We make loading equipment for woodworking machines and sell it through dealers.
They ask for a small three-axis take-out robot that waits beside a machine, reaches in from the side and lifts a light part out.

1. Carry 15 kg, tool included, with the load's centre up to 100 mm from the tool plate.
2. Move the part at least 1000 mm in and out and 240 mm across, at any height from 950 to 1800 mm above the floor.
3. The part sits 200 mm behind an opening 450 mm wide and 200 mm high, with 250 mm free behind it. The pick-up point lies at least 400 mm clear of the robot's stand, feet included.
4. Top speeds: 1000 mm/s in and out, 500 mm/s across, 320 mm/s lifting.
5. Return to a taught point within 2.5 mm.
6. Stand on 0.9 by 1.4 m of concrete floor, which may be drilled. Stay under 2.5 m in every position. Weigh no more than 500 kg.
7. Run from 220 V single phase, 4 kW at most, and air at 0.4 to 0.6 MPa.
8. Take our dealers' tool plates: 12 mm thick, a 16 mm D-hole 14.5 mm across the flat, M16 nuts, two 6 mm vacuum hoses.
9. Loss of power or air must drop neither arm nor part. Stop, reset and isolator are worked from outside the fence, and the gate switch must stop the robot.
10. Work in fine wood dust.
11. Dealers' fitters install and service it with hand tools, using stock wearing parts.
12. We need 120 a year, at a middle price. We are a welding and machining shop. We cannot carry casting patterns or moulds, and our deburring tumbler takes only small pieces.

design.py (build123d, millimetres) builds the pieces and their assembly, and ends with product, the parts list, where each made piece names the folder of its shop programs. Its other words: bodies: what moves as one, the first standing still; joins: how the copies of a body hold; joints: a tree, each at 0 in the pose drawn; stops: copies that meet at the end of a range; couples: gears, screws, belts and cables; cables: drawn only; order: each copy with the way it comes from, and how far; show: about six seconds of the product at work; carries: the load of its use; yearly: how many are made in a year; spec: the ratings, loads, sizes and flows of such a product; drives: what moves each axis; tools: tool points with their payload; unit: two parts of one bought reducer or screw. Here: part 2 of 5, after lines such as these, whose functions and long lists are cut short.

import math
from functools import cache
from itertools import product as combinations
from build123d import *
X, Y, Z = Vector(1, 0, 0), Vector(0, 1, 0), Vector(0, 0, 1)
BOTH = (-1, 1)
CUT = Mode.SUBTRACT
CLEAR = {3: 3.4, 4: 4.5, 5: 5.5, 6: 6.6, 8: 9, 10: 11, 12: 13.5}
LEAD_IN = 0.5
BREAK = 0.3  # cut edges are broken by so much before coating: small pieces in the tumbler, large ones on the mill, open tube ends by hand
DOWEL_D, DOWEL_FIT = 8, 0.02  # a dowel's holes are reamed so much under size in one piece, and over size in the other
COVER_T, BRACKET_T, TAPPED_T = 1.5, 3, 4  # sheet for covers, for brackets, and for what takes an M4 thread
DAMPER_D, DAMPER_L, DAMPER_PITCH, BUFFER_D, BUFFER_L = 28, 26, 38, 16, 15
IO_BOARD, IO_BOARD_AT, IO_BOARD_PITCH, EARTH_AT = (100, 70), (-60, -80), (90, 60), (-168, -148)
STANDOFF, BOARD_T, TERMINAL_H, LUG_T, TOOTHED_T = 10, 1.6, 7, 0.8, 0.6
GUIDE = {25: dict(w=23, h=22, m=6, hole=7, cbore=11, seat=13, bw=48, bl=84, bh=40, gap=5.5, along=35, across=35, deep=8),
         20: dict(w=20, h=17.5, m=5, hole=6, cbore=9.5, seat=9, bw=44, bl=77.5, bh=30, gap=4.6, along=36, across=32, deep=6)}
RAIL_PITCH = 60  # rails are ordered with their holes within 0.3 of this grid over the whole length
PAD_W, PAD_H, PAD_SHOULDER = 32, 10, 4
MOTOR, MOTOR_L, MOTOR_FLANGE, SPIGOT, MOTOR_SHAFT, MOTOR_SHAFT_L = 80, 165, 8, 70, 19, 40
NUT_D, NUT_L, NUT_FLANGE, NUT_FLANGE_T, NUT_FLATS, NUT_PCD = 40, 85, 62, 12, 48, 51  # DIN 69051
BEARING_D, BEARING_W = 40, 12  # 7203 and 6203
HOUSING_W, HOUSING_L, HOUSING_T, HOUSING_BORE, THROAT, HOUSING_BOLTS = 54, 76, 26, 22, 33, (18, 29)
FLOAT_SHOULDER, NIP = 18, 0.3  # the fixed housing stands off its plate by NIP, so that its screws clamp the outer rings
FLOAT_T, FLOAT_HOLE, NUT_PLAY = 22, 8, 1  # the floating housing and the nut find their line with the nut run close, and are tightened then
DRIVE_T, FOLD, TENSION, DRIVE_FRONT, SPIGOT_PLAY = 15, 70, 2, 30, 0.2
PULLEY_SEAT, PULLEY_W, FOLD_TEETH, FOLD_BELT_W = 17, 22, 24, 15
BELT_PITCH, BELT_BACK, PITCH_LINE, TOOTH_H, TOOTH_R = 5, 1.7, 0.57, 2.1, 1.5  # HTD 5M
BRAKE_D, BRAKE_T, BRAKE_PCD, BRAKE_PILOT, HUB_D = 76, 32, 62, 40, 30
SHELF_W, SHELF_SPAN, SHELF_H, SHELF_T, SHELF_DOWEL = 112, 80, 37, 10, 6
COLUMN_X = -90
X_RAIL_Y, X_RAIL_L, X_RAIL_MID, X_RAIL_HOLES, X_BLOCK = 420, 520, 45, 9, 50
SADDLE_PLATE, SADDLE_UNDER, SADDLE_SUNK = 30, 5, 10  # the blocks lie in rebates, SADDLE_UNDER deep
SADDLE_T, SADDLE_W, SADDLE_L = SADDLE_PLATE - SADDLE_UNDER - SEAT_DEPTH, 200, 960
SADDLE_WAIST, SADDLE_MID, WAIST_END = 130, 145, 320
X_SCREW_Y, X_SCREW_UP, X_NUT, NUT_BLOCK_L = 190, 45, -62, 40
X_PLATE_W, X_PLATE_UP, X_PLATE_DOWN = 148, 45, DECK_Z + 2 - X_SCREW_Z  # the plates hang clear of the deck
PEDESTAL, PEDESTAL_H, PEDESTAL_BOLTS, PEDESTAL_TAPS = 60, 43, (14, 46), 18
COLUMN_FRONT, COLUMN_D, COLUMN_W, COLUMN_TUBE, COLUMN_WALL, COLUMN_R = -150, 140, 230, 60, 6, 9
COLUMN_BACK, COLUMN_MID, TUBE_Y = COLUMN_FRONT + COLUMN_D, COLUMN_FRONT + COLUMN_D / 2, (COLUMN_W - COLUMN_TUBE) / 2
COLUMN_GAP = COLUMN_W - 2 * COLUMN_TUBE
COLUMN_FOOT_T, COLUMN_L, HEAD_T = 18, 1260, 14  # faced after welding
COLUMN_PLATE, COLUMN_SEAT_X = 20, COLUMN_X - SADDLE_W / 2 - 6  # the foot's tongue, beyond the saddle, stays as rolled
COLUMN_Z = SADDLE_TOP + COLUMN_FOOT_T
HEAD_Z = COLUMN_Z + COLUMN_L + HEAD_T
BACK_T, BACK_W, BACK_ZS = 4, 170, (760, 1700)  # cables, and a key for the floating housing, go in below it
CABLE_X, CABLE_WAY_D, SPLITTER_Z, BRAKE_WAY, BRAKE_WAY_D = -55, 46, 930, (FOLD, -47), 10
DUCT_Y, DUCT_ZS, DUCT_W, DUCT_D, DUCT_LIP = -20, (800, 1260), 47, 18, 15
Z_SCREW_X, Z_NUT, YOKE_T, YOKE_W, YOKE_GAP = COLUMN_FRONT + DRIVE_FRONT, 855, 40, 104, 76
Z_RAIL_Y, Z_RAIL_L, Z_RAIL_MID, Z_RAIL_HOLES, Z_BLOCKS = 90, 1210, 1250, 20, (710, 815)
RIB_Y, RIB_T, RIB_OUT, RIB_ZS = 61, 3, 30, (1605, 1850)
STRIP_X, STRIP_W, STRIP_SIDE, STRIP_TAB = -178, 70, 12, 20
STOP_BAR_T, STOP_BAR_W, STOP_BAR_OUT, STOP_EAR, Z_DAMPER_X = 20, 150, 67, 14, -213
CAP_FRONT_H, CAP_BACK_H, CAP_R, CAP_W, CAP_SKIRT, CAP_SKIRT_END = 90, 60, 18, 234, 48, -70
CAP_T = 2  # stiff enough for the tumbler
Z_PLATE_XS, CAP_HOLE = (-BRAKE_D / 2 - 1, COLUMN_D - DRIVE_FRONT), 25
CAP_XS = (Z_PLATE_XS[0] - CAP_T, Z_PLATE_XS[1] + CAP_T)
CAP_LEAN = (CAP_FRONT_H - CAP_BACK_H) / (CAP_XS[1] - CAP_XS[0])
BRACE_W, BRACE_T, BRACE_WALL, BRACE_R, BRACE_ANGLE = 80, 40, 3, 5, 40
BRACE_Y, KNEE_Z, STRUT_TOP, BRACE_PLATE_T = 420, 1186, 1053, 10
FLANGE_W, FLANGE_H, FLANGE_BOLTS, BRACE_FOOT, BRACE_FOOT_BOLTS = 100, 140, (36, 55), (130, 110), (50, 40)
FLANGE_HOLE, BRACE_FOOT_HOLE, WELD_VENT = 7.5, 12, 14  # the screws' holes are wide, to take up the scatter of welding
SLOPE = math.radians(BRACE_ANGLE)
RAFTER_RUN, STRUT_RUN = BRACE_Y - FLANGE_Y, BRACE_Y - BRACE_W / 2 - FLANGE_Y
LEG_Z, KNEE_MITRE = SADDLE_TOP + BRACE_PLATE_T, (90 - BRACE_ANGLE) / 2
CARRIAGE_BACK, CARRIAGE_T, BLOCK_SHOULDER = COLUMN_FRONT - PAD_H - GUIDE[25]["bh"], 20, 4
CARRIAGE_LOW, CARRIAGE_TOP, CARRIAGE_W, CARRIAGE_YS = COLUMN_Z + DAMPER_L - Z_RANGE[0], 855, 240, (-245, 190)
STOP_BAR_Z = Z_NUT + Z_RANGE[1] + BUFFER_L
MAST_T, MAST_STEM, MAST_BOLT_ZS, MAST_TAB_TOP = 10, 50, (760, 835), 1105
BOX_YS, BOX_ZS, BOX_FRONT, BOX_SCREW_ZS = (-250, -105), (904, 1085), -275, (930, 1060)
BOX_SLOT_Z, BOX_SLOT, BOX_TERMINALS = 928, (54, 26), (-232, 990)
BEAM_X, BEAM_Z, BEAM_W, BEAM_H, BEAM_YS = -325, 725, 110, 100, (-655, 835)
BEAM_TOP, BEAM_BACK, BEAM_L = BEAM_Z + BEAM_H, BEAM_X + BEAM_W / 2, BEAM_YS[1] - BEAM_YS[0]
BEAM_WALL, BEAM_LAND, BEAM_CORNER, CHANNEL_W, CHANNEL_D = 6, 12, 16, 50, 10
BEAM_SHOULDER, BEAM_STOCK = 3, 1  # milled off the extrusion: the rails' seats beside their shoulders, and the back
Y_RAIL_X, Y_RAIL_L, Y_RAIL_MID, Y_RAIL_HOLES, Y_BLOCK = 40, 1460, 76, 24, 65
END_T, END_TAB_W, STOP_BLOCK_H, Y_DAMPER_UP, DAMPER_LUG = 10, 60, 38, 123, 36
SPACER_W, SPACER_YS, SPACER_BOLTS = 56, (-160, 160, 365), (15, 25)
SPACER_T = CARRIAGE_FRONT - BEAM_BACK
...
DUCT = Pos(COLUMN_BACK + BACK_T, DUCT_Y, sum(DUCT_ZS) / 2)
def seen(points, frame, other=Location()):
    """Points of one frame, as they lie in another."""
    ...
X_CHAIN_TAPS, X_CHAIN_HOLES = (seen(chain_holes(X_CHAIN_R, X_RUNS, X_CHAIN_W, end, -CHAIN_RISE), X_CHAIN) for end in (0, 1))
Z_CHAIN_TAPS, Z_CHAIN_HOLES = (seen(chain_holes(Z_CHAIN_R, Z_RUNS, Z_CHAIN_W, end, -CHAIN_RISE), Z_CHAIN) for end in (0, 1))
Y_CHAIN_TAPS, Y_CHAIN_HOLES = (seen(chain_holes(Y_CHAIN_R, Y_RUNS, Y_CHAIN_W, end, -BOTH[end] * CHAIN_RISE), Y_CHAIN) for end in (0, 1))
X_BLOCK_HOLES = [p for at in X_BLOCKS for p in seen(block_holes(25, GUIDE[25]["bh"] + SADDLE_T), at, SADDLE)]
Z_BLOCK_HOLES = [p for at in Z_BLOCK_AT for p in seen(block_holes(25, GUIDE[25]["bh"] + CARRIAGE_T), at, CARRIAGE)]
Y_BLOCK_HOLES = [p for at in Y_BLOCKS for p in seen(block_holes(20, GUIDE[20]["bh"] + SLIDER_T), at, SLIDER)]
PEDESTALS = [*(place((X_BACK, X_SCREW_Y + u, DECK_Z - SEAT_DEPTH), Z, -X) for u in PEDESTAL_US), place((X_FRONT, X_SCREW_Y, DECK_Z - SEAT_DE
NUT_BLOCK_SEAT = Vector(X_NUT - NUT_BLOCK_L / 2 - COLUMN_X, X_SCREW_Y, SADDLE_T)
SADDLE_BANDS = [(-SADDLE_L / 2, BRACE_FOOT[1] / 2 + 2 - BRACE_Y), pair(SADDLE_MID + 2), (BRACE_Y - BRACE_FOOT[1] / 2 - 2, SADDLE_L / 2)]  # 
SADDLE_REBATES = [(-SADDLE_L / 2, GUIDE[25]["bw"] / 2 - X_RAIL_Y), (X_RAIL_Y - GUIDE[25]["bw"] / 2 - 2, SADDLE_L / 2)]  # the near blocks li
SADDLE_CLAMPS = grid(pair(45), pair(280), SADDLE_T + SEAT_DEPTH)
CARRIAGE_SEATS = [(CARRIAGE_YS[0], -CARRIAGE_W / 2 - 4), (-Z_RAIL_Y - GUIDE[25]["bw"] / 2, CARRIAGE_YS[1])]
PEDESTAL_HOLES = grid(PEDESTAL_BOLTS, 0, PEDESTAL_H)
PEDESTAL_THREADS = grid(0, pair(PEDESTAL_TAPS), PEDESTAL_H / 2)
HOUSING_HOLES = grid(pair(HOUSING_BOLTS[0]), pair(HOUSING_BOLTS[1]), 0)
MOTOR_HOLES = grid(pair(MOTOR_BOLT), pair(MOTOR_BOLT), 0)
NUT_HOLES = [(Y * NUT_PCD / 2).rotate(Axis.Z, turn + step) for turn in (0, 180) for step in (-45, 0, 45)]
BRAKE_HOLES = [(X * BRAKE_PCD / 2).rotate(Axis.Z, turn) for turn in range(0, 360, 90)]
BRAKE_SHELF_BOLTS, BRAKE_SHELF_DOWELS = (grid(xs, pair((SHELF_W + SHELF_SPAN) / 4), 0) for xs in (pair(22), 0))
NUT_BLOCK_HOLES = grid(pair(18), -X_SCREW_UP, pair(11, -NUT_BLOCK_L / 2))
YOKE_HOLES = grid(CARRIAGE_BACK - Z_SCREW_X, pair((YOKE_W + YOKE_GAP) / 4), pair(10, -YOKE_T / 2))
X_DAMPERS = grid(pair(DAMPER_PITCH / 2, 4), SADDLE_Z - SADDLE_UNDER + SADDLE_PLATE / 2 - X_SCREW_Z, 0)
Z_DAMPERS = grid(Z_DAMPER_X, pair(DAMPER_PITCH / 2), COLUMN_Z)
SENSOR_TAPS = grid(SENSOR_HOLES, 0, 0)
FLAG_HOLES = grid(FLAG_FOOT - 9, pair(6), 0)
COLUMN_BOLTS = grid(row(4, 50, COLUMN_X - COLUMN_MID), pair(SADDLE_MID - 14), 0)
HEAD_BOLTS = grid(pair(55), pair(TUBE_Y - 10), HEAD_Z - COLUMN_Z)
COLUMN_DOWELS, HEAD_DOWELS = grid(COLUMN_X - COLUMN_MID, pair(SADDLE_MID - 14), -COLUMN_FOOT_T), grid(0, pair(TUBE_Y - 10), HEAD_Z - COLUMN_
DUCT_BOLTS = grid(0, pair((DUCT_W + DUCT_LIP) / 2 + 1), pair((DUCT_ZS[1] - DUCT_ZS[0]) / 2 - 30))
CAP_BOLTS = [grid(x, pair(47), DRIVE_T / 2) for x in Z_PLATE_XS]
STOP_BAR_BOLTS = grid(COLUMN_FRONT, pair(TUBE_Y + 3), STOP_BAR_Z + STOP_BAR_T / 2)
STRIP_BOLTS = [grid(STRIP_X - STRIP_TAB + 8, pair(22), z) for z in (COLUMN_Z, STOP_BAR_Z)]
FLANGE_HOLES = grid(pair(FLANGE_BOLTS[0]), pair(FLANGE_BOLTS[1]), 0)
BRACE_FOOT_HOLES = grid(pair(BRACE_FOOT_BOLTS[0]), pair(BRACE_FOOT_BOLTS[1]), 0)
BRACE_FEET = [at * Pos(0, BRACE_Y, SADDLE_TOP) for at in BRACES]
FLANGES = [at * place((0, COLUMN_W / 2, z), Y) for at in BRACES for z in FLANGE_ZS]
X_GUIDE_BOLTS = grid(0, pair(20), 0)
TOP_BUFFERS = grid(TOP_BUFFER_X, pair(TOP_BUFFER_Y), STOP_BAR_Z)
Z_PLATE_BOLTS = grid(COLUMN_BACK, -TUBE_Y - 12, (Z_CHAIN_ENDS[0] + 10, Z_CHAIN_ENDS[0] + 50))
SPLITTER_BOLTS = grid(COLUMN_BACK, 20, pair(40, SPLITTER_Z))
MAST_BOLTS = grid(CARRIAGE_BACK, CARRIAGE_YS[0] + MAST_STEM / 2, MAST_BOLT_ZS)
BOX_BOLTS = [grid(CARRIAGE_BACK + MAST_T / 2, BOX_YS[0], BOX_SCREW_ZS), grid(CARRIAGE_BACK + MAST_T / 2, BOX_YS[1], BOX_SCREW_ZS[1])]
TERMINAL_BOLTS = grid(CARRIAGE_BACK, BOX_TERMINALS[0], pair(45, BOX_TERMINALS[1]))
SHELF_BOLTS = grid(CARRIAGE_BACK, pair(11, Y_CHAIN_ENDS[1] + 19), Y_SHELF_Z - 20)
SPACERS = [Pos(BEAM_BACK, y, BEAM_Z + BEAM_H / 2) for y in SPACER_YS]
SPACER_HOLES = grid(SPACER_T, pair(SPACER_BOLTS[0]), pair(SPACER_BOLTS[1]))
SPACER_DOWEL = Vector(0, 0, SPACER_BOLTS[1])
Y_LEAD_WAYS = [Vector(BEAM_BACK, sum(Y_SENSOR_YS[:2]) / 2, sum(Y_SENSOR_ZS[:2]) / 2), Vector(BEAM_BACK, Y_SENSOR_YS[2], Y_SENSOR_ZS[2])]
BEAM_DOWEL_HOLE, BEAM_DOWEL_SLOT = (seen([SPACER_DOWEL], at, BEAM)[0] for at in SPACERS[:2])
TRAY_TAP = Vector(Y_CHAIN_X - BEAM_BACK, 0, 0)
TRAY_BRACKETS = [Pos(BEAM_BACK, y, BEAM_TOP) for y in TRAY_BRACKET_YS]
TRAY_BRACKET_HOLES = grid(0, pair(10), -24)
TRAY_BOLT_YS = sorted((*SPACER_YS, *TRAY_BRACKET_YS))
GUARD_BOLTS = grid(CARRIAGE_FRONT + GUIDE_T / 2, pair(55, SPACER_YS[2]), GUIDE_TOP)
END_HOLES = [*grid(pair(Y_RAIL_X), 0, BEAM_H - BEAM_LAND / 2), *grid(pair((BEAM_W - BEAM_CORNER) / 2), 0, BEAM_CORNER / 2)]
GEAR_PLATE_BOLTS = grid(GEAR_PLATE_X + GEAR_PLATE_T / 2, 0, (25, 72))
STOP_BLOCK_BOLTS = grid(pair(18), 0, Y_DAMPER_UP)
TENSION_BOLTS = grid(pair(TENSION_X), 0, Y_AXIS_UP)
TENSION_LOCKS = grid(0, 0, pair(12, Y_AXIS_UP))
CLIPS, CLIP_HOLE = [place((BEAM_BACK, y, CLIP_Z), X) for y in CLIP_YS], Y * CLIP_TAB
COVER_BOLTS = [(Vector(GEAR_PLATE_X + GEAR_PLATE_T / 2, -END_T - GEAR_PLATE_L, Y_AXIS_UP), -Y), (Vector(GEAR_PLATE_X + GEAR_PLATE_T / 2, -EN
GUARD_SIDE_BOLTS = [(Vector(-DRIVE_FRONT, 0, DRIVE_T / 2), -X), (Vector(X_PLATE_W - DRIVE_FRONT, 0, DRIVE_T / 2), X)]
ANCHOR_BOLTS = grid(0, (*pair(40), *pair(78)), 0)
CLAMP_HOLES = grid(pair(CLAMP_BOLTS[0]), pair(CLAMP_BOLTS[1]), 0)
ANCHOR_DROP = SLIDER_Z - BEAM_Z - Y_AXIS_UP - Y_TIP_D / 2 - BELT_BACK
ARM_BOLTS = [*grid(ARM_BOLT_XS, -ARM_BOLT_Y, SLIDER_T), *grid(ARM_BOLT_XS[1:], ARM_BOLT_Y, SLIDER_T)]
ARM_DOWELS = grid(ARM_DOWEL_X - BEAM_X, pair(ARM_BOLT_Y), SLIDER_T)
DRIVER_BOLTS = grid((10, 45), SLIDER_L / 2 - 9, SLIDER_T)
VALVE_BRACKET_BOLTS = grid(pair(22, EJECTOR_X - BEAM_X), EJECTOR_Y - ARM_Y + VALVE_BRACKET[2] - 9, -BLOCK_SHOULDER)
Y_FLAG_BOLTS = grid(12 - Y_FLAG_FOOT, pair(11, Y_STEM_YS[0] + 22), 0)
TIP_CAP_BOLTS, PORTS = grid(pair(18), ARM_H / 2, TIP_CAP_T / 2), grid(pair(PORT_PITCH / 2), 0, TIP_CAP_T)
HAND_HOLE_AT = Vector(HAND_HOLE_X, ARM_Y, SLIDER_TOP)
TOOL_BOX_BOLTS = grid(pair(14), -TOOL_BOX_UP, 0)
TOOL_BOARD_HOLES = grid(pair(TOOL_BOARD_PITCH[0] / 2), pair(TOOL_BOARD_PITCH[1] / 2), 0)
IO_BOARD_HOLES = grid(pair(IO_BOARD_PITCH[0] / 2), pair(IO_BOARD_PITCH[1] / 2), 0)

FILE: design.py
def circuit_board(size, mounting):
    with BuildPart() as board:
        block(pair(size[0] / 2), pair(size[1] / 2), (0, BOARD_T))
        holes(mounting, -Z, 3.2, BOARD_T)
    return board.part


def make_io_board():  # brake relay and sensor terminals
    return circuit_board(IO_BOARD, IO_BOARD_HOLES)


def make_tool_board():
    return circuit_board(TOOL_BOARD, TOOL_BOARD_HOLES)


# ---------------------------------------------------------------- Guides and screw drives of X and Z

def rail_pad(length, count):
    """Seat of a size 25 rail, at z = 0, with its reference shoulder."""
    with BuildPart() as pad:
        block(pair(length / 2), pair(PAD_W / 2), (-PAD_H, 0))
        block(pair(length / 2), (GUIDE[25]["w"] / 2, PAD_W / 2), (0, PAD_SHOULDER))
        holes(grid(row(count, RAIL_PITCH), 0, 0), Z, 6, PAD_H)
    return pad.part


def make_x_rail_pad():
    return rail_pad(X_RAIL_L, X_RAIL_HOLES)


def make_z_rail_pad():
    return rail_pad(Z_RAIL_L, Z_RAIL_HOLES)


def make_pedestal():
    with BuildPart() as pedestal:
        block((0, PEDESTAL), pair(PEDESTAL / 2), (0, PEDESTAL_H))
        counterbored(PEDESTAL_HOLES, Z, 10, PEDESTAL_H)
        tapped(PEDESTAL_THREADS, -X, 8, 18)
    return pedestal.part


def make_bearing_housing():  # takes the 7203 pair
    with BuildPart() as housing:
        slab(rectangle(pair(HOUSING_W / 2), pair(HOUSING_L / 2)), Plane.XY.offset(-HOUSING_T), HOUSING_T, 3)
        bore([Vector()], Z, BEARING_D, HOUSING_BORE - NIP)
        holes([Vector()], Z, THROAT, HOUSING_T)
        holes(HOUSING_HOLES, Z, 6, HOUSING_T)
    return housing.part


def make_floating_housing():  # slides over the 6203, which is already on its screw
    with BuildPart() as housing:
        slab(rectangle(pair(HOUSING_W / 2), pair(HOUSING_L / 2)), Plane.XY, FLOAT_T, 3)
        bore([Z * FLOAT_T], Z, BEARING_D, FLOAT_T)
        holes(HOUSING_HOLES, -Z, FLOAT_HOLE, FLOAT_T)
    return housing.part


def drive_face():
    """Pilot for the bearing pair, and the slots in which the motor tensions its belt."""
    bore([Vector()], -Z, BEARING_D, 2 * BEARING_W - HOUSING_BORE)
    holes([Vector()], -Z, THROAT, DRIVE_T)
    holes(HOUSING_HOLES, -Z, CLEAR[6], DRIVE_T)
    with BuildSketch() as slots:
        with Locations((FOLD, 0)):
            SlotCenterToCenter(2 * TENSION, SPIGOT + SPIGOT_PLAY)
            with Locations(*MOTOR_HOLES):
                SlotCenterToCenter(2 * TENSION, CLEAR[6])
    extrude(slots.sketch, DRIVE_T, mode=CUT)


def make_x_drive_plate():
    with BuildPart() as plate:
        slab(rectangle((-DRIVE_FRONT, X_PLATE_W - DRIVE_FRONT), (X_PLATE_DOWN, X_PLATE_UP)), Plane.XY, DRIVE_T, 2)
        drive_face()
        holes([p for at in PEDESTALS[:2] for p in seen(PEDESTAL_THREADS, at, X_DRIVE)], -Z, CLEAR[8], DRIVE_T)
        holes(X_DAMPERS, -Z, 6, DRIVE_T)
        for point, face in GUARD_SIDE_BOLTS:
            tapped([point], face, 4, 6)
    return plate.part


def make_z_drive_plate():
    with BuildPart() as plate:
        slab(rectangle(Z_PLATE_XS, pair(COLUMN_W / 2)), Plane.XY, DRIVE_T, COLUMN_R)
        drive_face()
        holes(seen(HEAD_BOLTS, COLUMN, Z_DRIVE), -Z, CLEAR[8], DRIVE_T)
        holes(seen(HEAD_DOWELS, COLUMN, Z_DRIVE), -Z, DOWEL_D + DOWEL_FIT, DRIVE_T)
        holes(BRAKE_SHELF_BOLTS, -Z, 6, DRIVE_T)
        holes(BRAKE_SHELF_DOWELS, -Z, SHELF_DOWEL - DOWEL_FIT, DRIVE_T)
        holes(grid(*BRAKE_WAY, 0), -Z, BRAKE_WAY_D, DRIVE_T)
        for side, bolts in zip(BOTH, CAP_BOLTS):
            tapped(bolts, side * X, 4, 8)
    return plate.part


def make_x_end_plate():  # low, for the lift to pass over it
    with BuildPart() as plate:
        slab(rectangle(pair(HOUSING_L / 2 + 2), (X_PLATE_DOWN, HOUSING_W / 2)), Plane.XY.offset(-DRIVE_T), DRIVE_T, 2)
        holes([*seen(HOUSING_HOLES, FLOAT_HOUSINGS[0], X_FLOAT), *X_DAMPERS], Z, 6, DRIVE_T)
        holes(seen(PEDESTAL_THREADS, PEDESTALS[2], X_FLOAT), Z, CLEAR[8], DRIVE_T)
    return plate.part


def make_belt_guard():  # over the X pulleys
    t, top = COVER_T, PULLEY_SEAT + PULLEY_W + 7
    xs, ys = (-DRIVE_FRONT - t, X_PLATE_W - DRIVE_FRONT + t), pair(X_PLATE_UP)
    with BuildPart() as guard:
        block((xs[0] + 2 * t, xs[1] - 2 * t), (ys[0] + 2 * t, ys[1] - 2 * t), (top - t, top))
        for side, x, y in zip(BOTH, xs, ys):
            flange(Vector(x, 0, top), side * X, -Z, ys[1] - ys[0] - 5 * t, top, t)
            flange(Vector(sum(xs) / 2, y, top), side * Y, -Z, xs[1] - xs[0] - 5 * t, top - DRIVE_T - 1, t)
        for point, face in GUARD_SIDE_BOLTS:
            holes([point], -face, 5, t)
    return guard.part


def nut_seat(length):
    holes([Vector()], Z, NUT_D + NUT_PLAY, length)
    tapped(NUT_HOLES, Z, 6, 16)


def make_nut_block():
    with BuildPart() as nut_block:
        block(pair(HOUSING_W / 2), (-X_SCREW_UP, NUT_FLANGE / 2 + 3), (-NUT_BLOCK_L, 0))
        nut_seat(NUT_BLOCK_L)
        tapped(NUT_BLOCK_HOLES, -Y, 8, 13)
    return nut_block.part


def make_nut_yoke():  # reaches round the screw cover to the Z carriage
    front, web = CARRIAGE_BACK - Z_SCREW_X, -HOUSING_W / 2 - 5
    with BuildPart() as yoke:
        slab(mirrored([(HOUSING_W / 2, YOKE_W / 2), (front, YOKE_W / 2), (front, YOKE_GAP / 2), (web, YOKE_GAP / 2)]), Plane.XY.offset(-YOKE_T), YOKE_T)
        fillet(yoke.edges().filter_by(Axis.Z).filter_by_position(Axis.X, web - 1, HOUSING_W), 9)
        nut_seat(YOKE_T)
        tapped(YOKE_HOLES, -X, 6, 19)
    return yoke.part


def make_sensor_flag():
    t = BRACKET_T
    with BuildPart() as flag:
        block((0, t), pair(FLAG_W / 2), (2 * t, FLAG_H - 2 * t))
        flange(Vector(), -Z, X, FLAG_W, FLAG_FOOT, t)
        flange(Vector(t, 0, FLAG_H), Z, -X, FLAG_W, FLAG_FACE, t)
        holes(FLAG_HOLES, -Z, CLEAR[4], t)
    return flag.part


def make_saddle():  # every seat is milled; the one waist clears the screw's end plates
    wide, waist, under = SADDLE_W / 2, SADDLE_WAIST / 2, SADDLE_T + SADDLE_UNDER
    side = [(wide, -SADDLE_L / 2), (wide, SADDLE_MID), (waist, SADDLE_MID), (waist, WAIST_END), (wide, WAIST_END), (wide, SADDLE_L / 2)]
    with BuildPart() as saddle:
        slab([*side, *((-x, y) for x, y in reversed(side))], Plane.XY.offset(-SADDLE_UNDER), SADDLE_PLATE, 10)
        for ys in SADDLE_REBATES:
            block(pair(wide), ys, (-SADDLE_UNDER, 0), CUT)
        for ys in SADDLE_BANDS:
            block(pair(wide), ys, (SADDLE_T, SADDLE_PLATE), CUT)
        seat(NUT_BLOCK_L, HOUSING_W, Plane(NUT_BLOCK_SEAT))
        counterbored(X_BLOCK_HOLES, Z, 6, SADDLE_T, SADDLE_SUNK)
        counterbored(shifted(seen(NUT_BLOCK_HOLES, X_NUT_AT, SADDLE), 0, 0, -under), -Z, 8, under)
        holes(shifted(seen(COLUMN_BOLTS, COLUMN, SADDLE), 0, 0, -COLUMN_FOOT_T), Z, 12, under)
        holes(seen(COLUMN_DOWELS, COLUMN, SADDLE), Z, DOWEL_D - DOWEL_FIT, under)
        holes([p for at in BRACE_FEET for p in seen(BRACE_FOOT_HOLES, at, SADDLE)], Z, 10, under)
        holes(SADDLE_CLAMPS, Z, CLEAR[6], SADDLE_PLATE)  # hold it on the mill
        tapped(seen(FLAG_HOLES, X_FLAG, SADDLE), -Z, 4, 8)
    return saddle.part


def make_x_chain_guide():
    """Black plate behind the near brace; its tab carries the moving end of the X chain."""
    t, taps = X_GUIDE_T, seen(X_CHAIN_HOLES, Location(), X_GUIDE)
    with BuildPart() as guide:
        block([x - COLUMN_X for x in X_GUIDE_XS], (0, t), (2 * t, X_GUIDE_H))
        flange(X * taps[0].X, -Z, Y, CHAIN_FOOT_L, X_CHAIN_Y + X_CHAIN_W / 2 - X_GUIDE.position.Y, t)
        holes(seen(X_GUIDE_BOLTS, GUIDE_PAD_AT, X_GUIDE), -Y, CLEAR[6], t)
        holes(taps, Z, 4, t)
    return guide.part


def make_guide_pad():  # gives the X chain guide its threads on the near leg
    width, height, t = GUIDE_PAD
    with BuildPart() as pad:
        slab(rectangle(pair(width / 2), pair(height / 2)), Plane.XY.offset(-t), t, 3)
        holes(X_GUIDE_BOLTS, Z, 6, t)
    return pad.part


# ---------------------------------------------------------------- Column and braces

def column_tube(side):
    """A side tube of the column with the taps for its brace and for the stop bar; gives the tube's frame."""
    at = COLUMN * Pos(0, side * TUBE_Y, 0)
    tube(COLUMN_D, COLUMN_TUBE, COLUMN_WALL, COLUMN_R, COLUMN_L)
    holes([p for frame in FLANGES[side + 1:side + 3] for p in seen(FLANGE_HOLES, frame, at)], side * Y, 6, COLUMN_WALL)
    holes(seen([STOP_BAR_BOLTS[side > 0]], Location(), at), -X, 6, COLUMN_WALL)
    return at


def make_near_column_tube():
    with BuildPart() as near:
        at = column_tube(-1)
        holes(seen(Z_PLATE_BOLTS, Location(), at), X, 6, COLUMN_WALL)
    return near.part


def make_far_column_tube():
    with BuildPart() as far:
        at = column_tube(1)
        holes([p for frame in Z_SENSORS for p in seen(SENSOR_TAPS, frame, at)], Y, 3, COLUMN_WALL)
        holes(seen(grid(CABLE_X, COLUMN_W / 2, Z_SENSOR_ZS), Location(), at), Y, LEAD_WAY_D, COLUMN_WALL)  # sensor leads
        holes(seen(grid(CABLE_X, COLUMN_GAP / 2, SPLITTER_Z), Location(), at), -Y, CABLE_WAY_D, COLUMN_WALL)
    return far.part


def make_column_foot():
    front, back, tongue = (x - COLUMN_MID for x in (COLUMN_X - SADDLE_W / 2, COLUMN_X + SADDLE_W / 2, Z_DAMPER_X - DAMPER_D / 2))
    with BuildPart() as foot:
        slab(mirrored([(back, SADDLE_MID), (front, SADDLE_MID), (front, 40), (tongue, 40)]), Plane.XY.offset(-COLUMN_PLATE), COLUMN_PLATE, 10)
        block((COLUMN_SEAT_X - COLUMN_MID, back), pair(SADDLE_MID), (-COLUMN_PLATE, -COLUMN_FOOT_T), CUT)
        holes(COLUMN_BOLTS, Z, CLEAR[12], COLUMN_FOOT_T)
        holes(COLUMN_DOWELS, -Z, DOWEL_D + DOWEL_FIT, COLUMN_FOOT_T)
        holes([*seen(HOUSING_HOLES, Z_FLOAT, COLUMN), *seen(Z_DAMPERS, Location(), COLUMN)], Z, 6, COLUMN_PLATE)
        holes(seen(STRIP_BOLTS[0], Location(), COLUMN), Z, 4, COLUMN_PLATE)
    return foot.part


def make_head_pad():
    origin = Pos(COLUMN_MID, TUBE_Y, HEAD_Z)
    with BuildPart() as pad:
        slab(rectangle(pair(COLUMN_D / 2), pair(COLUMN_TUBE / 2)), Plane.XY.offset(-HEAD_T), HEAD_T, COLUMN_R)
        holes(seen(HEAD_BOLTS[1::2], COLUMN, origin), Z, 8, HEAD_T)
        holes(seen(HEAD_DOWELS[1:], COLUMN, origin), Z, DOWEL_D - DOWEL_FIT, HEAD_T)
    return pad.part


def make_column_back():
    with BuildPart() as back:
        block((0, BACK_T), pair(BACK_W / 2), (0, BACK_ZS[1] - BACK_ZS[0]))
        holes(seen(SPLITTER_BOLTS, Location(), BACK), -X, 4, BACK_T)
        holes(seen(DUCT_BOLTS, DUCT, BACK), X, 4, BACK_T)
    return back.part


def make_column_rib():
    """Pale strip beside the top of the far rail."""
    with BuildPart() as rib:
        slab(rectangle((0, RIB_OUT), (0, RIB_ZS[1] - RIB_ZS[0])), Plane.XY, RIB_T, 1)
    return rib.part


def make_cable_duct():  # screwed over the lift's cables and hose, on the column's back
    t, length = COVER_T, DUCT_ZS[1] - DUCT_ZS[0]
    with BuildPart() as duct:
        block((DUCT_D - t, DUCT_D), pair(DUCT_W / 2 - 2 * t), pair(length / 2))
        for side in BOTH:
            flange(Vector(DUCT_D, side * DUCT_W / 2, 0), side * Y, -X, length, DUCT_D - 2 * t, t)
            flange(Y * side * (DUCT_W / 2 - t), -X, side * Y, length, DUCT_LIP + t, t)
        holes(DUCT_BOLTS, -X, 5, t)
    return duct.part


def make_brake_shelf():  # bridges the Z screw's pulley under the cap, and centres the brake
    with BuildPart() as shelf:
        slab(rectangle(pair(BRAKE_D / 2), pair(SHELF_W / 2)), Plane.XY.offset(-SHELF_H), SHELF_H, 3)
        block(pair(BRAKE_D / 2), pair(SHELF_SPAN / 2), (-SHELF_H, -SHELF_T), CUT)
        bore([Vector()], Z, BRAKE_PILOT, SHELF_T)
        holes(BRAKE_HOLES, Z, 4, SHELF_T)
        holes(BRAKE_SHELF_BOLTS, Z, CLEAR[6], SHELF_H)
        holes(BRAKE_SHELF_DOWELS, Z, SHELF_DOWEL + DOWEL_FIT, SHELF_H)
    return shelf.part


def make_stop_bar():
    ear, origin = TUBE_Y + 15, Pos(COLUMN_FRONT, 0, STOP_BAR_Z)
    with BuildPart() as bar:
        slab(mirrored([(0, ear), (-STOP_EAR, ear), (-STOP_EAR, STOP_BAR_W / 2), (-STOP_BAR_OUT, STOP_BAR_W / 2)]), Plane.XY, STOP_BAR_T)
        fillet(bar.edges().filter_by(Axis.Z).filter_by_position(Axis.Y, -STOP_BAR_W / 2 - 1, STOP_BAR_W / 2 + 1), 5.5)
        holes(seen(STOP_BAR_BOLTS, Location(), origin), X, CLEAR[6], STOP_EAR)
        tapped(seen(TOP_BUFFERS, Location(), origin), -Z, 6, 12)
        tapped(seen(STRIP_BOLTS[1], Location(), origin), -Z, 4, 9)
    return bar.part


def make_screw_cover():
    """Black strip in front of the Z screw."""
    t, length = COVER_T, STOP_BAR_Z - COLUMN_Z
    with BuildPart() as strip:
        block((0, t), pair(STRIP_W / 2 - 2 * t), (2 * t, length - 2 * t))
        for side, z, bolts in zip(BOTH, (0, length), STRIP_BOLTS):
            flange(Vector(0, side * STRIP_W / 2, length / 2), side * Y, X, length - 40, STRIP_SIDE, t)
            flange(Vector(t, 0, z), side * Z, -X, STRIP_W - 6 * t, STRIP_TAB + t, t)
            holes(shifted(bolts, -STRIP_X, 0, -COLUMN_Z), side * Z, 5, t)
    return strip.part


def cap_profile(inset):
    """The cap seen from the side, on the drive plate's top; inset: from its outer face."""
    (front, back), lean = CAP_XS, CAP_LEAN
    drop = inset * math.hypot(1, lean)
    with BuildSketch() as profile:
        Polygon((front + inset, 0), (back - inset, 0), (back - inset, CAP_BACK_H + inset * lean - drop), (front + inset, CAP_FRONT_H - inset * lean - drop), align=None)
        fillet(profile.vertices().sort_by(Axis.Y)[-2:], CAP_R - inset)
    return Plane.XZ * profile.sketch


def make_cap():
    with BuildPart() as cap:
        extrude(cap_profile(0), CAP_W / 2, both=True)
        extrude(cap_profile(CAP_T), CAP_W / 2, both=True, mode=CUT)
        block((CAP_XS[0], CAP_XS[0] + CAP_T), (CAP_SKIRT_END, CAP_W / 2), (-CAP_SKIRT, 0))
        block((CAP_XS[1] - CAP_T, CAP_XS[1]), pair(COLUMN_GAP / 2), (-DRIVE_T, 0))
        holes([CAP_PLUG.position], Plane(CAP_PLUG).z_dir, CAP_HOLE, CAP_T)  # a socket spanner reaches the screw's hexagon here
        for side, bolts in zip(BOTH, CAP_BOLTS):
            holes(shifted(bolts, 0, 0, -DRIVE_T), -side * X, 5, CAP_T)
    return cap.part


def make_cap_side():
    with BuildPart() as side:
        extrude(cap_profile(CAP_T), COVER_T / 2, both=True)
    return side.part


def make_z_chain_plate():
    origin = Pos(COLUMN_BACK, Z_CHAIN_Y, Z_CHAIN_ENDS[0])
    half, reach = Z_CHAIN_W / 2, Z_PLATE_BOLTS[0].Y - Z_CHAIN_Y + 9
    with BuildPart() as plate:
        slab([(-half, 0), (reach, 0), (reach, 60), (half, 60), (half, 135), (-half, 135)], Plane.YZ, BACK_T, 4)
        holes(seen(Z_PLATE_BOLTS, Location(), origin), -X, CLEAR[6], BACK_T)
        holes(seen(Z_CHAIN_TAPS, Location(), origin), -X, CLEAR[4], BACK_T)
    return plate.part


def make_brace_leg():
    with BuildPart() as leg:
        tube(BRACE_W, BRACE_T, BRACE_WALL, BRACE_R, KNEE_Z - LEG_Z, end=KNEE_MITRE)
    return leg.part


def make_rafter():
    with BuildPart() as rafter:
        tube(BRACE_W, BRACE_T, BRACE_WALL, BRACE_R, RAFTER_RUN / math.cos(SLOPE), -KNEE_MITRE, BRACE_ANGLE)
    return rafter.part


def make_strut():
    with BuildPart() as strut:
        tube(BRACE_W, BRACE_T, BRACE_WALL, BRACE_R, STRUT_RUN / math.cos(SLOPE), BRACE_ANGLE, BRACE_ANGLE)
    return strut.part

def brace_plate(size, bolts, d):
    slab(rectangle(pair(size[0] / 2), pair(size[1] / 2)), Plane.XY, BRACE_PLATE_T, 5)
    holes(bolts, -Z, d, BRACE_PLATE_T)
    holes([Vector()], -Z, WELD_VENT, BRACE_PLATE_T)


def make_brace_flange():
    with BuildPart() as plate:
        brace_plate((FLANGE_W, FLANGE_H), FLANGE_HOLES, FLANGE_HOLE)
    return plate.part


def make_brace_foot():
    with BuildPart() as plate:
        brace_plate(BRACE_FOOT, BRACE_FOOT_HOLES, BRACE_FOOT_HOLE)
    return plate.part


# ---------------------------------------------------------------- Z carriage and junction box

def make_z_carriage():  # faced on both sides; a rib stays for the near blocks to lie against
    half, step, top = CARRIAGE_W / 2, BEAM_Z - CARRIAGE_LOW, CARRIAGE_TOP - CARRIAGE_LOW
    near, far = CARRIAGE_YS
    with BuildPart() as carriage:
        slab([(-half, 0), (half, 0), (half, step), (far, step), (far, top), (near, top), (near, step), (-half, step)], Plane.YZ.offset(-CARRIAGE_T),
             CARRIAGE_T + BLOCK_SHOULDER, 10)
        for ys in CARRIAGE_SEATS:
            block((0, BLOCK_SHOULDER), ys, (0, top), CUT)
        counterbored(Z_BLOCK_HOLES, -X, 6, CARRIAGE_T)
        counterbored(shifted(seen(YOKE_HOLES, Z_NUT_AT, CARRIAGE), -CARRIAGE_T, 0, 0), -X, 6, CARRIAGE_T)
        counterbored([p for at in SPACERS[:2] for p in seen(shifted(SPACER_HOLES, CARRIAGE_T, 0, 0), at, CARRIAGE)], X, 8, CARRIAGE_T)
        holes([p for at in SPACERS[:2] for p in seen([SPACER_DOWEL + X * SPACER_T], at, CARRIAGE)], -X, DOWEL_D - DOWEL_FIT, CARRIAGE_T)
        holes(seen(MAST_BOLTS, Location(), CARRIAGE), X, 8, CARRIAGE_T)
        tapped(seen(FLAG_HOLES, Z_FLAG, CARRIAGE), X, 4, 9)
    return carriage.part


BOX = Pos(CARRIAGE_BACK, BOX_YS[0], BOX_ZS[0])
BOX_W, BOX_H = BOX_YS[1] - BOX_YS[0], BOX_ZS[1] - BOX_ZS[0]


def make_mast():
    """Back wall of the junction box, on a stem; its tab backs the Z chain."""
    stem, foot = CARRIAGE_YS[0] - BOX_YS[0], MAST_BOLT_ZS[0] - 20 - BOX_ZS[0]
    tab, top = pair(Z_CHAIN_W / 2 + 2, Z_CHAIN_Y - BOX_YS[0]), MAST_TAB_TOP - BOX_ZS[0]
    with BuildPart() as mast:
        slab([(stem, foot), (stem + MAST_STEM, foot), (stem + MAST_STEM, 0), (BOX_W, 0), (BOX_W, BOX_H), (tab[1], BOX_H), (tab[1], top), (tab[0], top),
              (tab[0], BOX_H), (0, BOX_H), (0, 0), (stem, 0)], Plane.YZ, MAST_T, 2)
        cable_slot(BOX_SLOT, Plane.YZ.shift_origin((0, sum(tab) / 2, BOX_SLOT_Z - BOX_ZS[0])), MAST_T)  # cable way
        holes(seen(MAST_BOLTS, Location(), BOX), -X, CLEAR[8], MAST_T)
        holes(seen([*Z_CHAIN_HOLES, *TERMINAL_BOLTS, *SHELF_BOLTS], Location(), BOX), -X, 4, MAST_T)
        for side, bolts in zip(BOTH, BOX_BOLTS):
            tapped(seen(bolts, Location(), BOX), side * Y, 4, 9)
    return mast.part


def make_junction_cover():
    t, front = COVER_T, BOX_FRONT - CARRIAGE_BACK
    with BuildPart() as cover:
        block((front, front + t), (t, BOX_W - t), (t, BOX_H - t))
        for side, y, z, bolts in zip(BOTH, (-t, BOX_W + t), (-t, BOX_H + t), BOX_BOLTS):
            flange(Vector(front, y, BOX_H / 2), side * Y, X, BOX_H - 3 * t, MAST_T + 2 - front, t)
            flange(Vector(front, BOX_W / 2, z), side * Z, X, BOX_W - 3 * t, -1 - front, t)
            holes(seen(bolts, Location(), BOX), -side * Y, 5, t)
        block((-CHAIN_FOOT - CHAIN_H - 3, 0), pair(Z_CHAIN_W / 2 + 3, Z_CHAIN_Y - BOX_YS[0]), (BOX_H, BOX_H + t), CUT)
        block((Y_CHAIN_X - Y_CHAIN_W / 2 - 4 - CARRIAGE_BACK, MAST_T + 2), (BOX_W, BOX_W + t),
              (Y_SHELF_Z - 5 - BOX_ZS[0], Y_SHELF_Z + CHAIN_FOOT + CHAIN_H + 3 - BOX_ZS[0]), CUT)
    return cover.part


def make_chain_shelf():
    """Carries the fixed end of the Y chain out of the junction box."""
    t, origin = TAPPED_T, Pos(CARRIAGE_BACK, Y_CHAIN_ENDS[1], Y_SHELF_Z)
    xs, width = pair(Y_CHAIN_W / 2, Y_CHAIN_X - CARRIAGE_BACK), 2 * (SHELF_BOLTS[0].Y - Y_CHAIN_ENDS[1]) + SHELF_BOLTS[1].Y - SHELF_BOLTS[0].Y
    with BuildPart() as shelf:
        slab([(xs[0], 0), (-2 * t, 0), (-2 * t, width), (xs[1], width), (xs[1], 150), (xs[0], 150)], Plane.XY.offset(-t), t)
        flange(Y * width / 2, X, -Z, width, 28, t)
        holes(seen(SHELF_BOLTS, Location(), origin), X, CLEAR[4], t)
        holes(seen(Y_CHAIN_HOLES, Location(), origin), Z, 4, t)
    return shelf.part


# ---------------------------------------------------------------- Y slide

def beam_section():
    """Outline and void of the extrusion, as (x, z)."""
    half, floor, land = BEAM_W / 2, BEAM_H - CHANNEL_D, BEAM_H - BEAM_LAND
    channel, corner, web = CHANNEL_W / 2, half - BEAM_CORNER, CHANNEL_W / 2 + BEAM_WALL
    back, top = half + BEAM_STOCK, BEAM_H + BEAM_SHOULDER
    outside = [(-half, 0), (back, 0), (back, top), (channel, top), (channel, floor), (-channel, floor), (-channel, top), (-half, top)]
    void = [(-corner, BEAM_WALL), (corner, BEAM_WALL), (corner, BEAM_CORNER), (half - BEAM_LAND, BEAM_CORNER), (half - BEAM_LAND, land), (web, land),
            (web, floor - BEAM_WALL), (-web, floor - BEAM_WALL), (-web, land), (BEAM_WALL - half, land), (BEAM_WALL - half, BEAM_CORNER), (-corner, BEAM_CORNER)]
    with BuildSketch() as section:
        for corners, mode in ((outside, Mode.ADD), (void, CUT)):
            with BuildSketch(mode=mode) as loop:
                Polygon(*corners, align=None)
                fillet(loop.vertices(), 1.5)
    return section.sketch


def make_beam():
    with BuildPart() as beam:
        extrude(Plane.XZ.offset(-BEAM_YS[1]) * beam_section(), BEAM_L, dir=-Y)
        for side in BOTH:  # seats of the rails
            block((side * (Y_RAIL_X - GUIDE[20]["w"] / 2), side * BEAM_W), BEAM_YS, (BEAM_H, BEAM_H + BEAM_SHOULDER), CUT)
        block((BEAM_W / 2, BEAM_W), BEAM_YS, (0, BEAM_H), CUT)
        slab(rectangle(pair(IDLER_NOTCH[0] / 2), (IDLER_NOTCH[1], BEAM_YS[1] + 10)), Plane.XY.offset(BEAM_H - CHANNEL_D - BEAM_WALL), BEAM_WALL, 8, CUT)  # for the idler
        holes(grid(pair(Y_RAIL_X), row(Y_RAIL_HOLES, RAIL_PITCH, Y_RAIL_MID), BEAM_H), Z, 5, BEAM_LAND)
        for side, y in zip(BOTH, BEAM_YS):
            tapped(shifted(END_HOLES, 0, y, 0), side * Y, 6, 13)
        holes([p for at in SPACERS for p in seen(shifted(SPACER_HOLES, -SPACER_T, 0, 0), at, BEAM)], X, 8, BEAM_LAND)
        holes([p for at in TRAY_BRACKETS for p in seen(TRAY_BRACKET_HOLES, at, BEAM)], X, 5, BEAM_LAND)
        holes([p for at in CLIPS for p in seen([CLIP_HOLE], at, BEAM)], X, 4, BEAM_LAND)
        holes([BEAM_DOWEL_HOLE], X, DOWEL_D + DOWEL_FIT, BEAM_LAND)
        with BuildSketch(Plane.YZ.offset(BEAM_DOWEL_SLOT.X)):
            with Locations((BEAM_DOWEL_SLOT.Y, BEAM_DOWEL_SLOT.Z)):
                SlotOverall(DOWEL_SLOT_L, DOWEL_D + DOWEL_FIT)
        extrude(amount=-BEAM_LAND, mode=CUT)
        holes([p for at in Y_SENSORS for p in seen([Vector()], at, BEAM)], -X, Y_SENSOR, BEAM_WALL)  # M8 x 1
        holes(seen(Y_LEAD_WAYS, Location(), BEAM), X, LEAD_WAY_D, BEAM_LAND)  # sensor leads
    return beam.part


def end_plate(side, top):
    """End plate of the beam, outside y = 0, with a tab above the channel."""
    half, tab = BEAM_W / 2, END_TAB_W / 2
    slab([(-half, 0), (half, 0), (half, BEAM_H), (tab, BEAM_H), (tab, top), (-tab, top), (-tab, BEAM_H), (-half, BEAM_H)], Plane.XZ.offset(-END_T if side > 0 else 0), END_T, 2)
    holes(END_HOLES, -side * Y, CLEAR[6], END_T)


def make_drive_end_plate():
    with BuildPart() as plate:
        end_plate(-1, GEAR_PLATE_ZS[1])
        slab(rectangle(pair(DAMPER_LUG / 2), pair(DAMPER_D / 2 + 1, Y_DAMPER_UP)), Plane.XZ, END_T, 4)  # backs the damper
        for z in pair(Y_TIP_D / 2, Y_AXIS_UP):  # belt ways
            slab(rectangle(pair(Y_BELT_W / 2 + 3), pair(6, z)), Plane.XZ, END_T, 3, CUT)
        holes(GEAR_PLATE_BOLTS, Y, CLEAR[6], END_T)
        holes(grid(0, 0, Y_DAMPER_UP), Y, 6, END_T)
    return plate.part


def make_idler_end_plate():
    with BuildPart() as plate:
        end_plate(1, Y_DAMPER_UP + STOP_BLOCK_H / 2)
        holes([*TENSION_BOLTS, *STOP_BLOCK_BOLTS], -Y, CLEAR[6], END_T)
        holes(TENSION_LOCKS, -Y, 6, END_T)
    return plate.part


def make_stop_block():
    length = BEAM_YS[1] - STOP_BLOCK_Y
    with BuildPart() as stop:
        slab(rectangle(pair(END_TAB_W / 2), (-length, 0)), Plane.XY.offset(-STOP_BLOCK_H / 2), STOP_BLOCK_H, 3)
        tapped(shifted(STOP_BLOCK_BOLTS, 0, 0, -Y_DAMPER_UP), Y, 6, 13)
        tapped(grid(0, -length, 0), -Y, 6, 12)
    return stop.part


def make_gearbox_plate():
    near = BEAM * Pos(0, BEAM_YS[0], 0)
    low, high = (z - Y_AXIS_UP for z in GEAR_PLATE_ZS)
    back = BEAM_YS[0] - END_T - Y_PULLEY_Y
    with BuildPart() as plate:
        block((low, high), (back - GEAR_PLATE_L, back), (0, GEAR_PLATE_T))
        bore([Vector()], -Z, SPIGOT, GEAR_PLATE_T)
        counterbored(shifted(MOTOR_HOLES, 0, 0, GEAR_PLATE_T), Z, 6, GEAR_PLATE_T)
        tapped(seen(shifted(GEAR_PLATE_BOLTS, 0, -END_T, 0), near, Y_DRIVE), Y, 6, 12)
        for (point, _), face in zip(COVER_BOLTS, (-Y, -X)):
            tapped(seen([point], near, Y_DRIVE), face, 4, 9)
    return plate.part


def make_pulley_cover():
    t, left = COVER_T, -BEAM_W / 2 - 4
    front, back, depth = -END_T - GEAR_PLATE_L - t, -END_T - 1, GEAR_PLATE_X + GEAR_PLATE_T + 1 - left
    low, high = GEAR_PLATE_ZS[0] - t, GEAR_PLATE_ZS[1] + t
    with BuildPart() as cover:
        block((left, left + t), (front + 2 * t, back), (low + 2 * t, high - 2 * t))
        flange(Vector(left, front, (low + high) / 2), -Y, X, high - low - 5 * t, depth - 1, t)
        for side, z in zip(BOTH, (low, high)):
            flange(Vector(left, (front + 2.5 * t + back) / 2, z), side * Z, X, back - front - 2.5 * t, depth - 1, t)
        for point, face in COVER_BOLTS:
            holes([point], -face, 5, t)
    return cover.part


def make_idler_fork():
    web = FORK_BACK - FORK_WEB
    with BuildPart() as fork:
        slab([(x, y) for y, x in mirrored([(FORK_BACK, FORK_W / 2), (-FORK_NOSE, FORK_W / 2), (-FORK_NOSE, FORK_GAP / 2), (web, FORK_GAP / 2)])], Plane.XY.offset(-FORK_H / 2), FORK_H)
        fillet(fork.edges().filter_by(Axis.Z).filter_by_position(Axis.Y, web - 1, web + 1), FORK_R)
        holes(grid(FORK_W / 2, 0, 0), X, AXLE_D, FORK_W)
        holes(grid((FORK_W + FORK_GAP) / 4, 0, FORK_H / 2), Z, 5, FORK_H / 2)
        holes(grid(pair(TENSION_X), FORK_BACK, 0), Y, 6, FORK_WEB + FORK_R)  # right through the web and its fillets
    return fork.part


def make_idler():
    half, rim, seat, floor = IDLER_W / 2, IDLER_TRACK / 2, (IDLER_BEARING[0] - PRESS) / 2, IDLER_WEB / 2
    with BuildPart() as idler:
        turned(mirrored([(rim, half - IDLER_RIM), (IDLER_FLANGE / 2, half - IDLER_RIM), (IDLER_FLANGE / 2, half), (seat + LEAD_IN, half), (seat, half - LEAD_IN), (seat, floor), (seat - 2, floor)]))
    return idler.part


def make_idler_axle():
    with BuildPart() as axle:
        Cylinder((AXLE_D - 0.02) / 2, FORK_W)
        chamfer(axle.edges().filter_by(GeomType.CIRCLE), 1)
    return axle.part


def make_idler_sleeve():  # between the inner rings, and outside each
    with BuildPart() as sleeve:
        rod([Vector()], Z, SLEEVE_D, IDLER_WEB)
        holes([Vector()], -Z, AXLE_D + 0.5, FORK_GAP)
    return sleeve.part


def make_beam_spacer():
    with BuildPart() as spacer:
        block((0, SPACER_T), pair(SPACER_W / 2), pair(BEAM_H / 2))
        holes(SPACER_HOLES, X, CLEAR[8], SPACER_T)
        holes([SPACER_DOWEL], -X, DOWEL_D + DOWEL_FIT, SPACER_T)
        holes(grid(SPACER_T / 2, SPACER_W / 2, 0), Y, 20, SPACER_W)  # sensor leads
        tapped([TRAY_TAP + Z * BEAM_H / 2], Z, 4, 9)
    return spacer.part


def make_tray_bracket():
    t = TAPPED_T
    with BuildPart() as bracket:
        block((0, t), pair(20), (-33, -2 * t))
        flange(Vector(), Z, X, 40, SPACER_T - 2, t)
        holes(TRAY_BRACKET_HOLES, -X, CLEAR[5], t)
        holes([TRAY_TAP], Z, 4, t)
    return bracket.part


def make_chain_tray():
    """Trough for the Y chain's lower run, with 1.5 of play on each side."""
    t = COVER_T
    with BuildPart() as tray:
        block(pair(TRAY_W / 2 - 2 * t), TRAY_YS, (0, t))
        for side in BOTH:
            flange(Vector(side * TRAY_W / 2, sum(TRAY_YS) / 2, 0), side * X, Z, TRAY_YS[1] - TRAY_YS[0], TRAY_H, t)
        holes(grid(0, TRAY_BOLT_YS, 0), -Z, 5, t)
    return tray.part


def make_glide_strip():  # the Y chain slides on it
    with BuildPart() as strip:
        block(pair(Y_CHAIN_W / 2), TRAY_YS, (0, GLIDE_T))
        holes(grid(0, TRAY_BOLT_YS, GLIDE_T), Z, CLEAR[4], GLIDE_T)
        cone(grid(0, TRAY_BOLT_YS, GLIDE_T), -Z, 9, CLEAR[4], (9 - CLEAR[4]) / 2, CUT)
    return strip.part


def make_chain_guide():
    """Black plate behind the loop of the Y chain."""
    half, tongue, top = GUIDE_W / 2, SPACER_W / 2, GUIDE_TOP - BEAM_Z - BEAM_H / 2
    with BuildPart() as guide:
        slab([(-tongue, -BEAM_H / 2), (tongue, -BEAM_H / 2), (tongue, BEAM_H / 2), (half, BEAM_H / 2), (half, top), (-half, top), (-half, BEAM_H / 2), (-tongue, BEAM_H / 2)],
             Plane.YZ.offset(SPACER_T), GUIDE_T, 4)
        holes(SPACER_HOLES, -X, CLEAR[8], GUIDE_T)
        tapped(seen(GUARD_BOLTS, Location(), SPACERS[2]), Z, 4, 9)
    return guide.part


def make_chain_guard():
    origin = Pos(GUARD_XS[0], GUARD_YS[0], GUIDE_TOP)
    with BuildPart() as guard:
        slab(rectangle((0, GUARD_XS[1] - GUARD_XS[0]), (0, GUARD_YS[1] - GUARD_YS[0])), Plane.XY, GUARD_T, 5)
        holes(seen(GUARD_BOLTS, Location(), origin), -Z, CLEAR[4], GUARD_T)
    return guard.part


# ---------------------------------------------------------------- Y carriage, arm and tip

def make_y_carriage():
    half, reach, plate, notch = SLIDER_W / 2, OUTRIGGER_X - BEAM_X, SLIDER_T + BLOCK_SHOULDER, DAMPER_LUG / 2 + 2
    outline = mirrored([(half, SLIDER_L / 2), (-half, SLIDER_L / 2), (-half, ARM_FLANGE_W / 2), (reach, ARM_FLANGE_W / 2)])
    outline[-1:-1] = [(-notch, -SLIDER_L / 2), (-notch, ANCHOR_YS[0]), (notch, ANCHOR_YS[0]), (notch, -SLIDER_L / 2)]  # for the damper
    with BuildPart() as carriage:
        slab(outline, Plane.XY.offset(-BLOCK_SHOULDER), plate, 8)
        block((-Y_RAIL_X - GUIDE[20]["bw"] / 2, half), pair(SLIDER_L / 2), (-BLOCK_SHOULDER, 0), CUT)  # seat and shoulder of the blocks
        counterbored([*Y_BLOCK_HOLES, *shifted(ANCHOR_BOLTS, 0, 0, SLIDER_T)], Z, 5, SLIDER_T, 8)
        holes(shifted(CLAMP_HOLES, 0, 0, SLIDER_T), Z, 9, SLIDER_T)  # a key reaches the belt clamp's screws here, through the arm
        holes(ARM_BOLTS, Z, 8, plate)
        holes(ARM_DOWELS, Z, DOWEL_D - DOWEL_FIT, plate)
        holes(DRIVER_BOLTS, Z, 5, SLIDER_T)
        holes([*VALVE_BRACKET_BOLTS, *seen(Y_FLAG_BOLTS, Y_FLAG, SLIDER)], -Z, 5, plate)
    return carriage.part


def make_y_flag():
    """Hangs from the outrigger in front of the beam, and trips the Y sensors."""
    t, (low, high) = BRACKET_T, (z - OUTRIGGER_Z for z in Y_VANE_ZS)
    with BuildPart() as flag:
        slab([(Y_STEM_YS[0], -2 * t), (Y_STEM_YS[0], high), (Y_VANE_YS[0], high), (Y_VANE_YS[0], low), (Y_VANE_YS[1], low), (Y_VANE_YS[1], high), (Y_STEM_YS[1], high),
              (Y_STEM_YS[1], -2 * t)], Plane.YZ.offset(-t), t)
        flange(Y * sum(Y_STEM_YS) / 2, Z, -X, Y_STEM_YS[1] - Y_STEM_YS[0], Y_FLAG_FOOT, t)
        holes(Y_FLAG_BOLTS, Z, CLEAR[5], t)
    return flag.part


def make_belt_anchor():  # its ends meet the dampers
    with BuildPart() as anchor:
        block(pair(ANCHOR_W / 2), ANCHOR_YS, (-ANCHOR_DROP, 0))
        block(pair(CLAMP_W / 2), pair(ANCHOR_LUG / 2), (-ANCHOR_DROP, 0))
        fillet([e for e in anchor.edges().filter_by(Axis.Z) if abs(e.center().X) < CLAMP_W / 2 and abs(e.center().Y) < ANCHOR_LUG], 6.5)
        for side, end in zip(BOTH, ANCHOR_YS):
            block(pair(CLAMP_W / 2), (side * CLAMP_L / 2, end), (-ANCHOR_DROP, -ANCHOR_H), CUT)
        counterbored(CLAMP_HOLES, Z, 4, ANCHOR_DROP)
        tapped(ANCHOR_BOLTS, Z, 5, 15)
    return anchor.part


def make_belt_clamp():  # grooved for the teeth of both belt ends
    with BuildPart() as clamp:
        block(pair(CLAMP_W / 2), pair(CLAMP_L / 2), (-CLAMP_T, 0))
        with BuildSketch():
            with GridLocations(1, BELT_PITCH, 1, GROOVES):
                SlotCenterToCenter(Y_BELT_W, GROOVE_W)
        extrude(amount=-GROOVE_D, mode=CUT)
        holes(CLAMP_HOLES, Z, 4, CLAMP_T)
    return clamp.part


def make_chain_driver():
    """Tows the Y chain; its apron guides the chain, above the tray's wall."""
    t, end, side = BRACKET_T, Y_CHAIN_ENDS[0] - ARM_Y, SLIDER_W / 2
    back, start, apron, drop = Y_CHAIN_X + Y_CHAIN_W / 2 - BEAM_X, SLIDER_L / 2 + 5, 40, SLIDER_TOP - BEAM_TOP - TRAY_H - 2
    with BuildPart() as driver:
        slab([(0, SLIDER_L / 2 - 18), (side, SLIDER_L / 2 - 18), (side, end), (back, end), (back, start + apron), (side + 2 * t, start + apron),
              (side + 2 * t, SLIDER_L / 2), (0, SLIDER_L / 2)], Plane.XY, t)
        flange(Vector(side, start + apron / 2, t), -X, -Z, apron, t + drop, t)
        block((side, side + t), (start + apron, start + 195), (-drop, -2 * t))
        holes(shifted(DRIVER_BOLTS, 0, 0, -SLIDER_T), -Z, CLEAR[5], t)
        holes(seen(Y_CHAIN_TAPS, Location(), SLIDER * Pos(0, 0, SLIDER_T)), -Z, CLEAR[4], t)
    return driver.part


def make_arm_flange():
    with BuildPart() as plate:
        slab(rectangle((ARM_XS[0] + 5 - BEAM_X, ARM_XS[1] - BEAM_X), pair(ARM_FLANGE_W / 2)), Plane.XY, ARM_FLANGE_T, 5)
        holes(shifted(ARM_BOLTS, 0, 0, -SLIDER_T), -Z, CLEAR[8], ARM_FLANGE_T)
        holes(shifted(ARM_DOWELS, 0, 0, -SLIDER_T), -Z, DOWEL_D, ARM_FLANGE_T)
        holes(CLAMP_HOLES, -Z, KEY_HOLE, ARM_FLANGE_T)
        holes(grid(HAND_HOLE_X - BEAM_X, 0, 0), -Z, HAND_HOLE, ARM_FLANGE_T)
    return plate.part


ARM_TUBE = place((ARM_XS[0] + ARM_CAP_T, ARM_Y, ARM_Z), X)
FOREARM = place((FOREARM_X, FOREARM_Y, ARM_Z), Y)
FOREARM_L = FOREARM_END - FOREARM_Y
TIP_CAP = FOREARM * Pos(0, 0, FOREARM_L - TIP_CAP_T)


def make_arm_tube():
    with BuildPart() as arm:
        tube(ARM_W, ARM_H, ARM_WALL, ARM_R, ARM_XS[1] - ARM_XS[0] - 2 * ARM_CAP_T)
        holes(seen(grid(FOREARM_X, FOREARM_Y, ARM_Z), Location(), ARM_TUBE), X, HOSE_WAY_D, ARM_WALL)  # hose way to the forearm
        holes(seen(grid(HOSE_WAY_X, FOREARM_Y, ARM_Z), Location(), ARM_TUBE), X, HOSE_WAY_D, ARM_WALL)  # hose way to the ejectors
        holes(seen([HAND_HOLE_AT + Z * ARM_FLANGE_T], Location(), ARM_TUBE), -Y, HAND_HOLE, ARM_WALL)  # a finger leads the hoses round the corner
        holes(seen(shifted(CLAMP_HOLES, 0, 0, SLIDER_T + ARM_FLANGE_T), SLIDER, ARM_TUBE), -Y, KEY_HOLE, ARM_H)  # for the key to the belt clamp
        holes(seen(TOOL_BOX_BOLTS, TOOL_BOX_AT, ARM_TUBE), -X, 3, ARM_WALL)
        holes(seen(grid(0, -TOOL_BOX_UP, 0), TOOL_BOX_AT, ARM_TUBE), -X, LEAD_WAY_D, ARM_WALL)
    return arm.part


def make_forearm():
    with BuildPart() as forearm:
        tube(FOREARM_W, ARM_H, ARM_WALL, ARM_R, FOREARM_L)
        chamfer(forearm.faces().sort_by(Axis.Z)[-1].edges(), BREAK)  # the mouth for the tip cap
        holes(grid(FOREARM_W / 2, TOOL_DROP, TOOL_Y - FOREARM_Y), X, ROD_SLEEVE_D + 0.2, FOREARM_W)
        holes(seen(TIP_CAP_BOLTS, TIP_CAP, FOREARM), Y, CLEAR[4], ARM_WALL)
    return forearm.part


def make_rod_sleeve():
    """Reamed for the tool rod; the slot in its mouth takes the rod's pin."""
    with BuildPart() as sleeve:
        rod([Vector()], Z, ROD_SLEEVE_D, ROD_SLEEVE_L)
        bore([Vector()], -Z, TOOL_D, ROD_SLEEVE_L)
        block(pair(ROD_SLEEVE_D), pair((ROD_PIN + ROD_PLAY) / 2), (0, ROD_SLOT), CUT)
    return sleeve.part


def tube_cap():
    slab(rectangle(pair(ARM_W / 2), pair(ARM_H / 2)), Plane.XY, ARM_CAP_T, ARM_R)


def make_corner_cap():
    with BuildPart() as cap:
        tube_cap()
    return cap.part


def make_root_cap():
    with BuildPart() as cap:
        tube_cap()
        cable_slot(ROOT_SLOT, Plane(-Y * ROOT_DROP), ARM_CAP_T)  # cable way
    return cap.part


def make_tip_cap():  # a plug in the forearm's end; it comes out with both ports, so that the hoses are pushed in by hand
    half, floor = FOREARM_W / 2 - ARM_WALL - TIP_CAP_PLAY, ARM_H / 2 - ARM_WALL
    with BuildPart() as cap:
        slab(rectangle(pair(half), (2 * TIP_CAP_PLAY - floor, floor)), Plane.XY, TIP_CAP_T, 3)
        holes(PORTS, Z, PORT_D, TIP_CAP_T)  # M14 x 1
        tapped(shifted(TIP_CAP_BOLTS, 0, -ARM_WALL, 0), Y, 4, 6.5)
    return cap.part


def make_arm_gusset():
    with BuildPart() as gusset:
        slab([(0, 0), (ARM_GUSSET[0], 0), (ARM_GUSSET[0], 4), (4, ARM_GUSSET[1]), (0, ARM_GUSSET[1])], Plane.XY, ARM_GUSSET_T)
    return gusset.part


def make_tool_rod():
    """M16 with a flat for the tool at the outer end. The plain shank fits the sleeve, up to a collar; a cross pin clocks it."""
    r, shank, collar, thread = TOOL_D / 2, (TOOL_D - ROD_PLAY) / 2, ROD_SLEEVE_D / 2, TOOL_L - TOOL_THREAD_L - 4
    with BuildPart() as tool_rod:
        turned([(0, 0), (r - 1.5, 0), (r, 1.5), (r, COLLAR_Z - COLLAR_T - 1), (r + 1, COLLAR_Z - COLLAR_T), (collar, COLLAR_Z - COLLAR_T), (collar, COLLAR_Z), (shank, COLLAR_Z),
                (shank, thread), (r, thread), (r, TOOL_L - 1.5), (r - 1.5, TOOL_L), (0, TOOL_L)])
        block((TOOL_FLAT - r, r), pair(r), (0, TOOL_END_L), CUT)
        holes(grid(r, 0, COLLAR_Z + ROD_PIN / 2 + 1), X, ROD_PIN - DOWEL_FIT, TOOL_D)
    return tool_rod.part
